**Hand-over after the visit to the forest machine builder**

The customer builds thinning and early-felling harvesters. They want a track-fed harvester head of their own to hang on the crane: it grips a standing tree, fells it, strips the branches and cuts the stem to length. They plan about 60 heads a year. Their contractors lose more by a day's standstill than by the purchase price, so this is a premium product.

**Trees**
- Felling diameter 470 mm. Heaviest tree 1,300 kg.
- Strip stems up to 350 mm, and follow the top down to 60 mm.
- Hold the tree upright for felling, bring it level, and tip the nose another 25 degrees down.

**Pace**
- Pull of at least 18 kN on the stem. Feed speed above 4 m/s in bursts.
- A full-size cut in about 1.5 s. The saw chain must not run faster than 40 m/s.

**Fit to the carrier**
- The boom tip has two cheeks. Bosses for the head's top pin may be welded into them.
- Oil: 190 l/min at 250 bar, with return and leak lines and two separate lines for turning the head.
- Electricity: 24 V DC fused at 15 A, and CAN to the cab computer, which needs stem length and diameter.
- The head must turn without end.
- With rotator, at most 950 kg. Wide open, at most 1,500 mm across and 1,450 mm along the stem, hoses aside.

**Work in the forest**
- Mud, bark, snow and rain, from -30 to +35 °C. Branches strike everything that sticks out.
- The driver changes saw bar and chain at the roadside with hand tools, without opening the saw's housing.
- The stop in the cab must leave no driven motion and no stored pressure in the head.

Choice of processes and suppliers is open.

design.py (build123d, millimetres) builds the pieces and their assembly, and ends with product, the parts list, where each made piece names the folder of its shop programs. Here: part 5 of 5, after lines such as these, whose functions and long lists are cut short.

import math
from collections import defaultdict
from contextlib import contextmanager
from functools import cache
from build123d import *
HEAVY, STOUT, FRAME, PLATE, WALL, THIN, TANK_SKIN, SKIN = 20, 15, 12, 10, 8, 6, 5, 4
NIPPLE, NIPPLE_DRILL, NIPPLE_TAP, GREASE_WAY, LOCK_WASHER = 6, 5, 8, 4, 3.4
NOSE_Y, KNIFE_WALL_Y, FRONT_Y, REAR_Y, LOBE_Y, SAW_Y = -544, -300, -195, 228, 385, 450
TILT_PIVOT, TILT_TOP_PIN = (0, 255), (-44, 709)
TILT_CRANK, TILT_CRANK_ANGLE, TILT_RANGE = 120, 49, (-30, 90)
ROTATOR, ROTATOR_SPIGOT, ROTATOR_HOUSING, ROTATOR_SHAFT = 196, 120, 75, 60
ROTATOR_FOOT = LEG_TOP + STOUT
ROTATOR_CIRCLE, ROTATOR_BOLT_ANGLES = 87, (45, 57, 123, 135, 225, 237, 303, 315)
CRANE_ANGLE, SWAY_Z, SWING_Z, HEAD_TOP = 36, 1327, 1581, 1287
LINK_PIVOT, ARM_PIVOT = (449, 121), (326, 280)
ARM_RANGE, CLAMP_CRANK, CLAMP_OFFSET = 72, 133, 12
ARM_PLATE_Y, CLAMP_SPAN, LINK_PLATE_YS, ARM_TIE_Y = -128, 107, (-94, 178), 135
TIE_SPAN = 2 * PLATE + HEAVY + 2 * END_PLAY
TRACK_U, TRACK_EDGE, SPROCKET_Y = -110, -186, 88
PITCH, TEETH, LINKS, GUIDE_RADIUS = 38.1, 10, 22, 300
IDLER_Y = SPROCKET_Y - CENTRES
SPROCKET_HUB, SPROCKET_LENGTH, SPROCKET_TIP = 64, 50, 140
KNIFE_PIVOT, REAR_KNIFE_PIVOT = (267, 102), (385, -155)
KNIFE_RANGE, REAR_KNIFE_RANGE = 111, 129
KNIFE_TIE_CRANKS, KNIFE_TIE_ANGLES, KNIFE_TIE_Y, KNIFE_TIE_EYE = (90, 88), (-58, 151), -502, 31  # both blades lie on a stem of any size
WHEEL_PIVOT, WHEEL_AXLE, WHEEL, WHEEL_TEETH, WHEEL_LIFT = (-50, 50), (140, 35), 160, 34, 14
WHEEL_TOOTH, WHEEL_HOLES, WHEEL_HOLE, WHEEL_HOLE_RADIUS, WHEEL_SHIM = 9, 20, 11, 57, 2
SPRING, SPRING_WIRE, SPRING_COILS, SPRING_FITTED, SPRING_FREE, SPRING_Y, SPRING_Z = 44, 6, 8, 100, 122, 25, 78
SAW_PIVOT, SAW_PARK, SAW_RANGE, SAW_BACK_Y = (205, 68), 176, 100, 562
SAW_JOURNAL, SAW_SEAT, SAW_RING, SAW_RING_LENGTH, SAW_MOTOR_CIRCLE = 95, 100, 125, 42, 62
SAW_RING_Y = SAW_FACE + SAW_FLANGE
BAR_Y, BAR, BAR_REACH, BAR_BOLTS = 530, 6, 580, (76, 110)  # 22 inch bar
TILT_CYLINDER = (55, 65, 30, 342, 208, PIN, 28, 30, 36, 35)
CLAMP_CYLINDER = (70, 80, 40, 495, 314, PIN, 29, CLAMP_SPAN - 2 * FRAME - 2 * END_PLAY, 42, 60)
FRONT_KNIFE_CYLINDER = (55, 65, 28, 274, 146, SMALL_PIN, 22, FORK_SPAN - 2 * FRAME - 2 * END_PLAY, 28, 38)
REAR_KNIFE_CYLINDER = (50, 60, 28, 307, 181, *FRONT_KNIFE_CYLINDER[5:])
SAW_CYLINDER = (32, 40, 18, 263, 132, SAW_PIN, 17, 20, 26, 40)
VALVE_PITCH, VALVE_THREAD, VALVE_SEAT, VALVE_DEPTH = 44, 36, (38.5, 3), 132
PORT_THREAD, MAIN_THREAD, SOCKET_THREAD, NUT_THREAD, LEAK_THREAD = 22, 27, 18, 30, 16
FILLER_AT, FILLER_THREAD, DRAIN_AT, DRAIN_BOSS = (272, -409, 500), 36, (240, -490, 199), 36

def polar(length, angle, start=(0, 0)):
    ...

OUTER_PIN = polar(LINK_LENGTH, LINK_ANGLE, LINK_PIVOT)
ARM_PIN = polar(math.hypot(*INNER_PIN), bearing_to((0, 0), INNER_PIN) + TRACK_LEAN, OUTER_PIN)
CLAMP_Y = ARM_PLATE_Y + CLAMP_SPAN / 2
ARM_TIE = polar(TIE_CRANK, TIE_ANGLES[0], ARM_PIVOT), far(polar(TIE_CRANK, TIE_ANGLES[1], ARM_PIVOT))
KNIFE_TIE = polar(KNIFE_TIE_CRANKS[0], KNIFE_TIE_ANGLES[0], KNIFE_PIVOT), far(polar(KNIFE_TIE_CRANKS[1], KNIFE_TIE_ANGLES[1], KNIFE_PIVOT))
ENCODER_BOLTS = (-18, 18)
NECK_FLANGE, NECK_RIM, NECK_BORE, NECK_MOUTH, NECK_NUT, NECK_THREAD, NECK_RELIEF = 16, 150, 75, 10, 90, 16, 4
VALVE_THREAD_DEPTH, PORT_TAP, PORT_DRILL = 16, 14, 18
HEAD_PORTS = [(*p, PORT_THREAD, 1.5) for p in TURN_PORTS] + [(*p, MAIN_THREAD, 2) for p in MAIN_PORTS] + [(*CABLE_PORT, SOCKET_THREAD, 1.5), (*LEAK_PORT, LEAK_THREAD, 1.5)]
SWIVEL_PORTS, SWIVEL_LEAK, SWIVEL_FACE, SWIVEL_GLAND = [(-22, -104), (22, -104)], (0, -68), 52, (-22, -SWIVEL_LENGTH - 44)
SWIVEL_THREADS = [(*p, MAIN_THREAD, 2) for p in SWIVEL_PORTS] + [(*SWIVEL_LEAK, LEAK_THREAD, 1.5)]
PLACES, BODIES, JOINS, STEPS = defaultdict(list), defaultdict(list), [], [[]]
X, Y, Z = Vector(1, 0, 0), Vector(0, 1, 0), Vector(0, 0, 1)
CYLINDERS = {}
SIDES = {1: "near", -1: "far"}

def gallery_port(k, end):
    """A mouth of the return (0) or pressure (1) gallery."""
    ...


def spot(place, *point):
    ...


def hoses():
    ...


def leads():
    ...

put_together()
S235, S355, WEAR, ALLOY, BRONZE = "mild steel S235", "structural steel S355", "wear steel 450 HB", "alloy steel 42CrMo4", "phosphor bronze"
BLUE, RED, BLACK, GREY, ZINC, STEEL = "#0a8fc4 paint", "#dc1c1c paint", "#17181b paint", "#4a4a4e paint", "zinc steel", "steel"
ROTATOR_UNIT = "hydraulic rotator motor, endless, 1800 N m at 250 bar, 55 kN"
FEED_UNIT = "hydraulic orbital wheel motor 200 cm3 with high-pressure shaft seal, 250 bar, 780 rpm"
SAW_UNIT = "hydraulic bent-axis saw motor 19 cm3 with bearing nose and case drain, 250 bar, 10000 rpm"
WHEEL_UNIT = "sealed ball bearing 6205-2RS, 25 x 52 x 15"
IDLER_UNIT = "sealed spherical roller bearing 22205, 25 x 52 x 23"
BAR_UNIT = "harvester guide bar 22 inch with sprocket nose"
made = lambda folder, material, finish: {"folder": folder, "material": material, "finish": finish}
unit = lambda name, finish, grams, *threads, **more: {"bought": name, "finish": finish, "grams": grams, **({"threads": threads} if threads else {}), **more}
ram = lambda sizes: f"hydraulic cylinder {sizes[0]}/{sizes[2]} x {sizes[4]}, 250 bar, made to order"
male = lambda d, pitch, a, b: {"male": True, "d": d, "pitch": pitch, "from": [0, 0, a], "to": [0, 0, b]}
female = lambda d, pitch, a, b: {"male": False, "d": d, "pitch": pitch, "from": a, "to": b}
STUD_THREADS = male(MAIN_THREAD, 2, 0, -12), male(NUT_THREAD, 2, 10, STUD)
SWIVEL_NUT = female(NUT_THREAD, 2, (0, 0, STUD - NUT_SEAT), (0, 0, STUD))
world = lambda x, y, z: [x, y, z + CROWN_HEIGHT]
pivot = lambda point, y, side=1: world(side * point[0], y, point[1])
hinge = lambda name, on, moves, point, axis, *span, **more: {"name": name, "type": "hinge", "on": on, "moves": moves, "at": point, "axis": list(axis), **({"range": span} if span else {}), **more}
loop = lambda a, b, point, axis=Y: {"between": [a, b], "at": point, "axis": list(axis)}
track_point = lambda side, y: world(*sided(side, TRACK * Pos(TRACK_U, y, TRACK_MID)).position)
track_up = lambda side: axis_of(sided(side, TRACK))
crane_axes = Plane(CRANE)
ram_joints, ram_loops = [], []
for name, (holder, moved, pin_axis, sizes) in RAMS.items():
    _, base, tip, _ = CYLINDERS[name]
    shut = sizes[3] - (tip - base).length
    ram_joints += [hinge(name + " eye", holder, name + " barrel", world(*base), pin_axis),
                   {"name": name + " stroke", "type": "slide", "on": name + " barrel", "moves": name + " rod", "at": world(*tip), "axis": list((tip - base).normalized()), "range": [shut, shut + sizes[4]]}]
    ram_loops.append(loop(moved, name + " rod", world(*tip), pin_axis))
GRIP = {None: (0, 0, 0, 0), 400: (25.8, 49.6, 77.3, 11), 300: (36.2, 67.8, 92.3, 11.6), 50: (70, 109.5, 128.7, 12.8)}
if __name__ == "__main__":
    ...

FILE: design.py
    def scene(seconds, tilt=0, rotate=0, stem=None, saw=0, cuts=0, fed=0):
        return {"seconds": seconds, "move": {
            "swing": 0, "sway": 0, "rotate": rotate, "tilt": tilt, **dict(zip(("tracks", "front knives", "rear knife", "wheel arm"), GRIP[stem])), "saw swing": saw * SAW_RANGE, "saw chain": cuts * 3600,
            "near feed": fed, "far feed": fed, "measuring wheel": round(fed * TEETH * PITCH / (math.pi * (WHEEL - WHEEL_TOOTH)))}}

    product = {
        "name": "Track-fed harvester head",
        "yearly": 60,
        "pieces": {
            "Spine side": made("spine_side", S355, BLUE),
            "Far spine side": made("far_spine_side", S355, BLUE),
            "Ear doubler": made("ear_doubler", S355, BLUE),
            "Keel": made("keel", S355, BLUE),
            "Deck": made("deck", S355, BLUE),
            "Tail plate": made("tail_plate", S355, BLUE),
            "Nose plate": made("nose_plate", S355, BLUE),
            "Brow": made("brow", S355, BLUE),
            "Knife wall": made("knife_wall", S355, BLUE),
            "Front bulkhead": made("front_bulkhead", S355, BLUE),
            "Rear bulkhead": made("rear_bulkhead", S355, BLUE),
            "Lobe plate": made("lobe_plate", S355, BLUE),
            "Lobe web": made("lobe_web", S355, BLUE),
            "Near wall": made("near_wall", S355, BLUE),
            "Far wall": made("far_wall", S355, BLUE),
            "Wing": made("wing", S355, BLUE),
            "Shelf": made("shelf", S355, BLUE),
            "Cover bar": made("cover_bar", S355, BLUE),
            "Front cover bar": made("front_cover_bar", S355, BLUE),
            "Anchor box": made("anchor_box", S355, BLUE),
            "Anchor lug": made("anchor_lug", S355, BLUE),
            "Rear anchor lug": made("rear_anchor_lug", S355, BLUE),
            "Anchor boss": made("anchor_boss", S355, BLUE),
            "Bumper bar": made("bumper_bar", S355, BLUE),
            "Cradle": made("cradle", S355, BLUE),
            "Cradle cap": made("cradle_cap", S355, BLUE),
            "Belly": made("belly", WEAR, BLUE),
            "Fixed knife": made("fixed_knife", WEAR, BLUE),
            "Bumper": made("bumper", "rubber NR", "#2fae7a rubber"),
            "Tank top": made("tank_top", S235, BLUE),
            "Tank side": made("tank_side", S235, BLUE),
            "Tank back": made("tank_back", S235, BLUE),
            "Tank rib": made("tank_rib", S235, BLUE),
            "Rib boss": made("rib_boss", S235, BLUE),
            "Hood shell": made("hood_shell", S235, BLUE),
            "Hood cheek": made("hood_cheek", S235, BLUE),
            "Hood lug": made("hood_lug", S235, BLUE),
            "Hood corner": made("hood_corner", S235, BLUE),
            "Hood back": made("hood_back", S235, BLUE),
            "Hose collar": made("hose_collar", S235, BLUE),
            "Cover strip": made("cover_strip", S235, BLUE),
            "Cover inner cheek": made("cover_inner_cheek", S235, BLUE),
            "Cover outer cheek": made("cover_outer_cheek", S235, BLUE),
            "Hose guard": made("hose_guard", S235, BLUE),
            "Cable guard": made("cable_guard", S235, BLUE),
            "Barrel pad": made("barrel_pad", S235, BLUE),
            "Sensor guard": made("sensor_guard", S235, BLUE),
            "Filler neck": made("filler_neck", S235, BLUE),
            "Drain boss": made("drain_boss", S235, BLUE),
            "Pickup": made("pickup", S235, STEEL),
            "Cover cup": made("cover_cup", S235, ZINC),
            "Bumper sleeve": made("bumper_sleeve", S235, ZINC),
            "Sprocket": made("sprocket", ALLOY, STEEL),
            "Arm pin": made("arm_pin", ALLOY, ZINC),
            "Pivot pin": made("pivot_pin", ALLOY, ZINC),
            "Link pin": made("link_pin", ALLOY, ZINC),
            "Clamp pin": made("clamp_pin", ALLOY, ZINC),
            "Tilt pin": made("tilt_pin", ALLOY, ZINC),
            "Anchor pin": made("anchor_pin", ALLOY, ZINC),
            "Rod pin": made("rod_pin", ALLOY, ZINC),
            "Tie pin": made("tie_pin", ALLOY, ZINC),
            "Wheel axle": made("wheel_axle", ALLOY, ZINC),
            "Wheel arm pin": made("wheel_arm_pin", ALLOY, ZINC),
            "Knife pin": made("knife_pin", ALLOY, ZINC),
            "Tilt top pin": made("tilt_top_pin", ALLOY, ZINC),
            "Tilt foot pin": made("tilt_foot_pin", ALLOY, ZINC),
            "Saw rod pin": made("saw_rod_pin", ALLOY, ZINC),
            "Idler axle": made("idler_axle", ALLOY, ZINC),
            "Crane pin": made("crane_pin", ALLOY, ZINC),
            "Pin flag": made("pin_flag", S355, GREY),
            "Hanger bar": made("hanger_bar", S355, GREY),
            "Hanger tab": made("hanger_tab", S355, GREY),
            "Hanger eye": made("hanger_eye", S355, GREY),
            "Hanger top eye": made("hanger_top_eye", S355, GREY),
            "Boom boss": made("boom_boss", S355, GREY),
            "Front boom boss": made("front_boom_boss", S355, GREY),
            "Pin collar": made("pin_collar", S355, "blackened steel"),
            "Pin keeper": made("pin_keeper", S355, BLUE),
            "Pin plate": made("pin_plate", S355, BLUE),
            "Pin cap": made("pin_cap", S355, ZINC),
            "Crane cap": made("crane_cap", S355, GREY),
            "Tension collar": made("tension_collar", S355, ZINC),
            "Idler spacer": made("idler_spacer", S355, ZINC),
            "Bar clamp": made("bar_clamp", S355, ZINC),
            "Bar dog": made("bar_dog", S355, ZINC),
            "Bush": made("bush", BRONZE, "bronze"),
            "Tie bush": made("tie_bush", BRONZE, "bronze"),
            "Wheel bush": made("wheel_bush", BRONZE, "bronze"),
            "Saw bush": made("saw_bush", BRONZE, "bronze"),
            "Long hub": made("long_hub", S355, BLUE),
            "Arm hub": made("arm_hub", S355, BLUE),
            "Tilt hub": made("tilt_hub", S355, BLUE),
            "Mid hub": made("mid_hub", S355, BLUE),
            "Short hub": made("short_hub", S355, BLUE),
            "Leg": made("leg", S355, BLUE),
            "Far leg": made("far_leg", S355, BLUE),
            "Leg boss": made("leg_boss", S355, BLUE),
            "Rotator flange": made("rotator_flange", S355, BLUE),
            "Barrel": made("barrel", S355, BLUE),
            "Barrel floor": made("barrel_floor", S355, BLUE),
            "Arm plate": made("arm_plate", S355, BLUE),
            "Link plate": made("link_plate", S355, BLUE),
            "Link web": made("link_web", S355, BLUE),
            "Tie lever": made("tie_lever", S355, BLUE),
            "Arm tie rod": made("arm_tie_rod", S355, BLUE),
            "Knife tie rod": made("knife_tie_rod", S355, BLUE),
            "Track top": made("track_top", S355, BLACK),
            "Track floor": made("track_floor", S355, BLACK),
            "Track nose": made("track_nose", S355, BLACK),
            "Track tail": made("track_tail", S355, BLACK),
            "Track core": made("track_core", S355, BLACK),
            "Core foot": made("core_foot", S355, BLACK),
            "Track lug": made("track_lug", S355, BLACK),
            "Track rear lug": made("track_rear_lug", S355, BLACK),
            "Lug boss": made("lug_boss", S355, BLACK),
            "Tension lug": made("tension_lug", S355, BLACK),
            "Sensor lid": made("sensor_lid", S355, BLACK),
            "Idler tube": made("idler_tube", S355, BLACK),
            "Idler rim": made("idler_rim", S355, BLACK),
            "Track side plate": made("track_side_plate", S355, "blackened steel"),
            "Guide": made("guide", WEAR, BLACK),
            "Track link": made("track_link", ALLOY, STEEL),
            "Track shoe": made("track_shoe", "case-hardening steel 16MnCr5", STEEL),
            "Track roller": made("track_roller", "case-hardening steel 16MnCr5", STEEL),
            "Near blade": made("near_blade", WEAR, RED),
            "Far blade": made("far_blade", WEAR, RED),
            "Rear blade": made("rear_blade", WEAR, RED),
            "Knife hub": made("knife_hub", S355, RED),
            "Knife arm": made("knife_arm", S355, RED),
            "Near knife back": made("near_knife_back", S355, RED),
            "Far knife back": made("far_knife_back", S355, RED),
            "Near knife slope": made("near_knife_slope", WEAR, RED),
            "Far knife slope": made("far_knife_slope", WEAR, RED),
            "Knife web": made("knife_web", S355, RED),
            "Near apron": made("near_apron", S355, RED),
            "Apron strip": made("apron_strip", WEAR, RED),
            "Far apron": made("far_apron", S355, RED),
            "Knife crank": made("knife_crank", S355, RED),
            "Knife tie lever": made("knife_tie_lever", S355, RED),
            "Far tie lever": made("far_tie_lever", S355, RED),
            "Rear knife arm": made("rear_knife_arm", S355, RED),
            "Rear knife rib": made("rear_knife_rib", S355, RED),
            "Rear knife hub": made("mid_hub", S355, RED),
            "Measuring wheel": made("measuring_wheel", WEAR, STEEL),
            "Wheel hub": made("wheel_hub", S355, BLACK),
            "Wheel arm": made("wheel_arm", S355, BLACK),
            "Spring seat": made("spring_seat", S355, BLACK),
            "Spring bridge": made("spring_bridge", S355, BLACK),
            "Wheel spring": made("wheel_spring", "spring steel", BLACK),
            "Saw front wall": made("saw_front_wall", S355, BLUE),
            "Saw back wall": made("saw_back_wall", S355, BLUE),
            "Saw rim": made("saw_rim", S355, BLUE),
            "Saw post": made("saw_post", S355, BLUE),
            "Felling foot": made("felling_foot", S355, BLUE),
            "Saw neck": made("saw_neck", S355, BLUE),
            "Saw anchor": made("saw_anchor", S355, BLUE),
            "Saw ring": made("saw_ring", S355, BLACK),
            "Saw crank": made("saw_crank", S355, BLACK),
            "Bar holder": made("bar_holder", S355, BLACK),
            "Bar pad": made("bar_pad", S355, BLACK),
            "Chain catcher": made("chain_catcher", S355, BLACK),
            "Manifold": made("manifold", S355, ZINC),
            "Bolt M10x12": {"bought": "ISO4017 M10x12"},
            "Bolt M10x16": {"bought": "ISO4017 M10x16"},
            "Bolt M10x20": {"bought": "ISO4017 M10x20", "finish": "blackened steel"},
            "Bolt M10x30": {"bought": "ISO4017 M10x30"},
            "Bolt M10x35": {"bought": "ISO4017 M10x35"},
            "Bolt M10x45": {"bought": "ISO4017 M10x45"},
            "Bolt M10x80": {"bought": "ISO4017 M10x80"},
            "Bolt M12x25": {"bought": "ISO4017 M12x25"},
            "Bolt M12x35": {"bought": "ISO4017 M12x35"},
            "Bolt M12x50": {"bought": "ISO4017 M12x50", "finish": "blackened steel"},
            "Bolt M16x35": {"bought": "ISO4017 M16x35"},
            "Bolt M20x30": {"bought": "ISO4017 M20x30", "finish": "blackened steel"},
            "Bolt M20x40": {"bought": "ISO4017 M20x40", "finish": "blackened steel"},
            "Cap screw M6x12": {"bought": "ISO4762 M6x12"},
            "Cap screw M6x16": {"bought": "ISO4762 M6x16"},
            "Cap screw M8x16": {"bought": "ISO4762 M8x16"},
            "Cap screw M8x35": {"bought": "ISO4762 M8x35"},
            "Cap screw M8x40": {"bought": "ISO4762 M8x40"},
            "Cap screw M8x100": {"bought": "ISO4762 M8x100"},
            "Cap screw M10x25": {"bought": "ISO4762 M10x25"},
            "Cap screw M10x35": {"bought": "ISO4762 M10x35"},
            "Cap screw M10x160": {"bought": "ISO4762 M10x160"},
            "Cap screw M12x35": {"bought": "ISO4762 M12x35"},
            "Sunk screw M12x25": {"bought": "ISO10642 M12x25"},
            "Set screw M10x12": {"bought": "ISO4026 M10x12"},
            "Locknut M16": {"bought": "ISO10511 M16x1.5"},
            "Washer M16": {"bought": "ISO7089 M16"},
            "Locknut M20": {"bought": "ISO7040 M20"},
            "Washer M20": {"bought": "ISO7089 M20"},
            "Locknut M24": {"bought": "ISO10511 M24x2"},
            "Washer M24": {"bought": "ISO7089 M24"},
            "Cover washer": unit("wide washer ISO 7093 M10", ZINC, 12),
            "Lock washer M12": unit("wedge-locking washer pair M12", "blackened steel", 10),
            "Lock washer M16": unit("wedge-locking washer pair M16", "blackened steel", 7),
            "Lock washer M20": unit("wedge-locking washer pair M20", "blackened steel", 9),
            "Jam nut M10": {"bought": "ISO4035 M10"},
            "Cable gland": {"bought": "GLAND M16"},
            "Shaft magnet": {"bought": "MAGNET 6x3"},
            "Oil nipple": unit("elbow hose nipple M6", "brass", 9, male(NIPPLE, 1, 0, -6)),
            "Shaft nut": unit("self-locking shaft nut KM18 M90x2", STEEL, 560, female(NECK_NUT, 2, (0, 0, 0), (0, 0, NECK_THREAD))),
            "Grease nipple": unit("grease nipple DIN 71412 M6", ZINC, 4, male(NIPPLE, 1, 0, -5.5)),
            "Filler plug": unit("sealed filler plug M36x2 with a valve that lets air in only", ZINC, 210, male(FILLER_THREAD, 2, 0, -14)),
            "Hose fitting": unit("hydraulic hose fitting M22x1.5, 350 bar", ZINC, 130, male(PORT_THREAD, 1.5, 0, -12)),
            "Leak fitting": unit("hydraulic hose fitting M16x1.5, 350 bar", ZINC, 80, male(LEAK_THREAD, 1.5, 0, -12)),
            "Supply connector": unit("supply connector with plug, 24 V 20 A and CAN, M18x1.5, IP69K", "chrome", 80, male(SOCKET_THREAD, 1.5, 0, -12)),
            "Main fitting": unit("hydraulic hose fitting M27x2, 350 bar", ZINC, 170, male(MAIN_THREAD, 2, 0, -12)),
            "Stud coupling": unit("stud coupling M27x2 to 22L, 250 bar", ZINC, 100, *STUD_THREADS),
            "Inlet check valve": unit("check valve in a stud coupling M27x2 to 22L, 250 bar", ZINC, 120, *STUD_THREADS),
            "Long elbow": unit("long hose elbow 22L with swivel nut M30x2, 250 bar", ZINC, 240, SWIVEL_NUT),
            "Short elbow": unit("hose elbow 22L with swivel nut M30x2, 250 bar", ZINC, 180, SWIVEL_NUT),
            "Tank elbow": unit("hydraulic elbow M22x1.5, 350 bar", ZINC, 190, male(PORT_THREAD, 1.5, 0, -12)),
            "Gallery plug": unit("sealing plug DIN 908 M27x2", ZINC, 70, male(MAIN_THREAD, 2, 0, -12)),
            "Test coupling": unit("pressure test coupling M27x2 with cap, 400 bar", ZINC, 130, male(MAIN_THREAD, 2, 0, -12)),
            "Shim": unit("support washer DIN 988 25x35x2", STEEL, 7),
            "Magnet ring": unit("magnetic pole ring 66 x 96 x 10 on a steel carrier", "blackened steel", 170),
            "Wheel bearing inner": unit(WHEEL_UNIT, STEEL, 60),
            "Wheel bearing outer": unit(WHEEL_UNIT, STEEL, 90),
            "Key": unit("parallel key DIN 6885 10x8x45", STEEL, 27),
            "Idler bearing inner": unit(IDLER_UNIT, STEEL, 80),
            "Idler bearing outer": unit(IDLER_UNIT, STEEL, 150),
            "Tilt barrel": unit(ram(TILT_CYLINDER), "black paint", 3300),
            "Tilt rod": unit(ram(TILT_CYLINDER), "blackened steel", 2200),
            "Clamp barrel": unit(ram(CLAMP_CYLINDER), "black paint", 7000),
            "Clamp rod": unit(ram(CLAMP_CYLINDER), "chrome", 5600),
            "Front knife barrel": unit(ram(FRONT_KNIFE_CYLINDER), "black paint", 2700),
            "Front knife rod": unit(ram(FRONT_KNIFE_CYLINDER), "chrome", 1700),
            "Rear knife barrel": unit(ram(REAR_KNIFE_CYLINDER), "black paint", 2700),
            "Rear knife rod": unit(ram(REAR_KNIFE_CYLINDER), "chrome", 1800),
            "Saw barrel": unit(ram(SAW_CYLINDER), "black paint", 1150),
            "Saw rod": unit(ram(SAW_CYLINDER), "chrome", 650),
            "Rotator head": unit(ROTATOR_UNIT, GREY, 21000, *[female(d, pitch, (92, y, z), (92 - PORT_TAP, y, z)) for y, z, d, pitch in HEAD_PORTS]),
            "Rotator housing": unit(ROTATOR_UNIT, BLUE, 19000, *[female(10, 1.5, (*polar(ROTATOR_CIRCLE, a), 0), (*polar(ROTATOR_CIRCLE, a), 24)) for a in ROTATOR_BOLT_ANGLES]),
            "Swivel": unit("hydraulic swivel, 2 ways 190 l/min 250 bar and 1 for leak oil, with slip ring 4 x 20 A 24 V", GREY, 5000, *[female(d, pitch, (x, SWIVEL_FACE, z), (x, SWIVEL_FACE - PORT_TAP, z)) for x, z, d, pitch in SWIVEL_THREADS]),
            "Feed motor": unit(FEED_UNIT, BLACK, 12000),
            "Feed shaft": unit(FEED_UNIT, STEEL, 1300, male(20, 2.5, 1 - SPROCKET_LENGTH / 2, -SPROCKET_LENGTH / 2 - 30)),
            "Drive chain": unit("roller chain 38.1 mm pitch, 22 links, weldable plates, extended 12 mm pins, made to order", "blackened steel", 7600, material="case-hardening steel 16MnCr5"),
            "Length encoder": unit("magnetic rotary encoder 24 V 0.05 A, IP69K", "black plastic", 250, *[female(6, 1, (0, y, 0), (0, y, 14)) for y in ENCODER_BOLTS]),
            "Saw motor": unit(SAW_UNIT, BLACK, 11000),
            "Saw shaft": unit(SAW_UNIT, STEEL, 600, male(16, 1.5, 5.5, 30)),
            "Saw sprocket": unit("rim drive sprocket 0.404 inch, 12 teeth", STEEL, 300),
            "Saw bar": unit(BAR_UNIT, "light grey paint", 1600),
            "Nose wheel": unit(BAR_UNIT, STEEL, 40),
            "Saw chain": unit("harvester saw chain 0.404 inch, 2.0 mm gauge", "blackened steel", 480),
            "Home switch": unit("inductive proximity switch M12, 24 V 0.2 A", "chrome", 45, male(12, 1, 0, -FRAME)),
            "Diameter sensor": unit("Hall sensor M12, two channels, 24 V 0.05 A", "chrome", 45, male(12, 1, 0, -FRAME)),
            "Wheel sensor": unit("short gear-tooth sensor M12, two channels, 24 V 0.05 A", "chrome", 25, male(12, 1, 0, -WALL)),
            "Direction valve": unit("pilot-operated proportional 4/3 cartridge valve with shock valves, M36x2, 190 l/min, coils 24 V 1.2 A", BLACK, 1400, male(VALVE_THREAD, 2, 0, -14)),
            "Reducing valve": unit("pilot-operated proportional pressure-reducing 4/3 cartridge valve, M36x2, 190 l/min, coils 24 V 1.2 A", BLACK, 1400, male(VALVE_THREAD, 2, 0, -14)),
            "Tilt valve": unit("pilot-operated proportional 4/3 cartridge valve, floating in neutral, M36x2, 190 l/min, coils 24 V 1.2 A", BLACK, 1400, male(VALVE_THREAD, 2, 0, -14)),
            "Booster valve": unit("pilot-operated cartridge valve, dump, hold or charge, M36x2, 190 l/min, coils 24 V 1.2 A", BLACK, 1400, male(VALVE_THREAD, 2, 0, -14)),
            "Accumulator": unit("piston accumulator 2 l, 350 bar, nitrogen", BLACK, 13000),
            "Safety block": unit("safety block for two accumulators, with safety valve 280 bar, bleed cock and gauge", ZINC, 4800),
            "Head module": unit("CAN I/O module 24 V 15 A, 20 outputs with electronic fuses, IP69K", "black plastic", 900),
            "Oil pump": unit("chain oil metering pump 24 V 1 A", "aluminium", 700),
        },
        "bodies": dict(BODIES),
        # Screws without a locknut, lock washer or jam nut are set with thread locker, which isn't listed as a join
        "joins": JOINS,

        "joints": [
            # The head hangs by its weight; the boom's tip, which isn't drawn, and the hoses end its swing
            hinge("swing", "crane", "hanger", world(0, 0, SWING_Z), crane_axes.y_dir, -40, 40, holds_by="load"),
            hinge("sway", "hanger", "rotator", world(0, 0, SWAY_Z), crane_axes.x_dir, -25, 25, holds_by="load"),
            hinge("rotate", "rotator", "link", world(0, 0, ROTATOR_FOOT + ROTATOR_HOUSING / 2), Z),
            hinge("tilt", "link", "frame", world(0, *TILT_PIVOT), -X, *TILT_RANGE),
            hinge("tracks", "frame", "near arm", pivot(ARM_PIVOT, 0), Y, 0, ARM_RANGE),
            hinge("far arm", "frame", "far arm", pivot(ARM_PIVOT, 0, -1), -Y),
            hinge("arm tie", "near arm", "arm tie", pivot(ARM_TIE[0], ARM_TIE_Y + TIE_SPAN / 2), Y),
            *[joint for side, name in SIDES.items() for joint in (
                hinge(name + " link", "frame", name + " link", pivot(LINK_PIVOT, 0, side), Y * side),
                hinge(name + " track", name + " arm", name + " track", pivot(ARM_PIN, CLAMP_Y, side), Y * side),
                hinge(name + " feed", name + " track", name + " sprocket", track_point(side, SPROCKET_Y), track_up(side) * -side),
                hinge(name + " idler", name + " track", name + " idler", track_point(side, IDLER_Y), track_up(side) * -side))],
            hinge("front knives", "frame", "far knife", pivot(KNIFE_PIVOT, -416, -1), -Y, 0, KNIFE_RANGE),
            hinge("near knife", "frame", "near knife", pivot(KNIFE_PIVOT, -416), Y),
            hinge("knife tie", "far knife", "knife tie", pivot(KNIFE_TIE[1], KNIFE_TIE_Y + TIE_SPAN / 2), Y),
            hinge("rear knife", "frame", "rear knife", pivot(REAR_KNIFE_PIVOT, 312, -1), -Y, 0, REAR_KNIFE_RANGE),
            hinge("wheel arm", "frame", "wheel arm", world(0, *WHEEL_PIVOT), X, 0, WHEEL_LIFT, holds_by="load"),
            hinge("measuring wheel", "wheel arm", "wheel", world(0, *WHEEL_AXLE), X),
            hinge("saw swing", "frame", "saw", pivot(SAW_PIVOT, SAW_RING_Y + SAW_RING_LENGTH / 2), -Y, 0, SAW_RANGE),
            hinge("saw chain", "frame", "saw chain", pivot(SAW_PIVOT, SAW_Y + 30), -Y),
            hinge("saw nose", "saw", "saw nose", pivot(polar(BAR_REACH, SAW_PARK, SAW_PIVOT), BAR_Y + BAR / 2), -Y),
            *ram_joints,
        ],
        "stops": [{"joint": "wheel arm", "at": 0, "between": ["Wheel arm-1", "Belly-1"]}],
        "springs": [{"copy": "Wheel spring-1", "from": ["wheel arm", world(0, SPRING_Y, SPRING_Z)], "to": ["frame", world(0, SPRING_Y, SPRING_Z + SPRING_FITTED)]}],
        "loops": [
            loop("far arm", "arm tie", pivot(ARM_TIE[1], ARM_TIE_Y + TIE_SPAN / 2)),
            loop("near knife", "knife tie", pivot(KNIFE_TIE[0], KNIFE_TIE_Y + TIE_SPAN / 2)),
            *[loop(name + " link", name + " track", pivot(OUTER_PIN, -58, side)) for side, name in SIDES.items()],
            *ram_loops,
        ],
        "couples": [
            *[{"follows": name + " idler", "drive": name + " feed", "between": [f"Idler rim-{3 * k + 1}", f"Sprocket-{k + 1}"], "belt": f"Drive chain-{k + 1}"} for k, name in enumerate(SIDES.values())],
            {"follows": "saw nose", "drive": "saw chain", "between": ["Nose wheel-1", "Saw sprocket-1"], "belt": "Saw chain-1"},
        ],
        # A cylinder's torque changes with its lever: rated is the least over the working stroke and peak the most, both at 250 bar less 5 % for friction.
        "drives": [
            {"joint": "rotate", "by": ["Rotator head-1", "Rotator housing-1"], "rated": 1500, "peak": 1800, "speed": 150},
            # Both cylinders together, from level to upright; tipped 30 degrees further down they give 3,600 N m, where the load asks 3,400. One of the two is named
            {"joint": "tilt", "by": CYLINDERS["near tilt"][0], "rated": 7700, "peak": 13500, "speed": 90},
            {"joint": "tracks", "by": CYLINDERS["clamp"][0], "rated": 12700, "peak": 16400, "speed": 60},
            # 21 kN together; 4.9 m/s while the accumulators help, 3 m/s on the pump alone
            *[{"joint": name + " feed", "by": [f"Feed motor-{k + 1}", f"Feed shaft-{k + 1}"], "rated": 650, "peak": 700, "speed": 4630} for k, name in enumerate(SIDES.values())],
            {"joint": "front knives", "by": CYLINDERS["front knife"][0], "rated": 2000, "peak": 3650, "speed": 140},
            {"joint": "rear knife", "by": CYLINDERS["rear knife"][0], "rated": 1300, "peak": 3200, "speed": 160},
            {"joint": "saw swing", "by": CYLINDERS["saw swing"][0], "rated": 150, "peak": 510, "speed": 110},  # at the 110 bar that its reducing valve is set to
            {"joint": "saw chain", "by": ["Saw motor-1", "Saw shaft-1"], "rated": 60, "peak": 72, "speed": 57000},
        ],
        "tools": [{"on": "Belly-1", "at": world(0, 0, -200), "payload_kg": 1300}],
        # Oil: 250 bar, 190 l/min from the carrier's pump, which has the relief valve. Pressure, return, leak oil, the two rotator lines and the cable come from the crane to the rotator's head;
        #   pressure and return pass the swivel, and the pressure a check valve, into the manifold, where nine valves feed the drives and charge or empty the two accumulators.
        #   Four of them reduce the pressure for the knives, the arms and the saw's swing; the tilt floats in neutral, so that the head follows the falling tree.
        #   The booster's B port leads through the safety block to the accumulators; its A port is always open to the return, and takes what that block lets off.
        #   The saw motor's case drains by its own hose and the swivel's third way; the feed motors' seals bear the return's pressure. The hose ends on cylinders, motors and safety block aren't drawn
        # 24 V DC, 15 A and CAN from the cab, fused there, through the supply connector and the swivel's slip ring (4 x 20 A) to the head module. Its outputs drive the 18 valve coils
        #   (1.2 A each, nine at most at a time) and the chain oil pump (1 A); its inputs read both length encoders, the wheel sensor, the diameter sensor and the home switch.
        #   Each lead is one sheath round its supply, return and signal cores, and its plugs aren't drawn
        # Stop: the cab's stop button and door switch cut the 24 V, every spool springs to neutral, and the booster valve dumps the accumulators.
        #   The module blocks the feed until the home switch sees the saw bar.
        "cables": hoses() + leads(),
        "order": STEPS[0],
        "show": [
            scene(1.0, tilt=90, rotate=40),
            scene(0.8, tilt=90, rotate=40, stem=400),
            scene(0.9, tilt=90, rotate=40, stem=400, saw=1, cuts=1),
            scene(1.0, stem=400, cuts=1),
            scene(0.8, stem=300, cuts=1, fed=1440),
            scene(0.9, stem=300, saw=1, cuts=2, fed=1440),
            scene(0.9, stem=300, cuts=2, fed=1440),
            scene(0.9, stem=50, cuts=2, fed=3600),
            scene(1.2, cuts=2, fed=3600),
        ],
        "stands": False,
        "mounted": ["Front boom boss-1", "Boom boss-1"],
        "spec": {"grams": 820000, "volts": 24, "size": [1320, 1305, None],
                 # The pressure gallery, from its elbow past all nine valves to the test coupling
                 "flows": [{"of": "hydraulic oil", "bar": 250, "bore": 18, "in": world(*spot(gallery_port(1, 1), 0, 0, 0)), "out": world(*spot(gallery_port(1, -1), 0, 0, -PORT_TAP - 2))}]},
    }
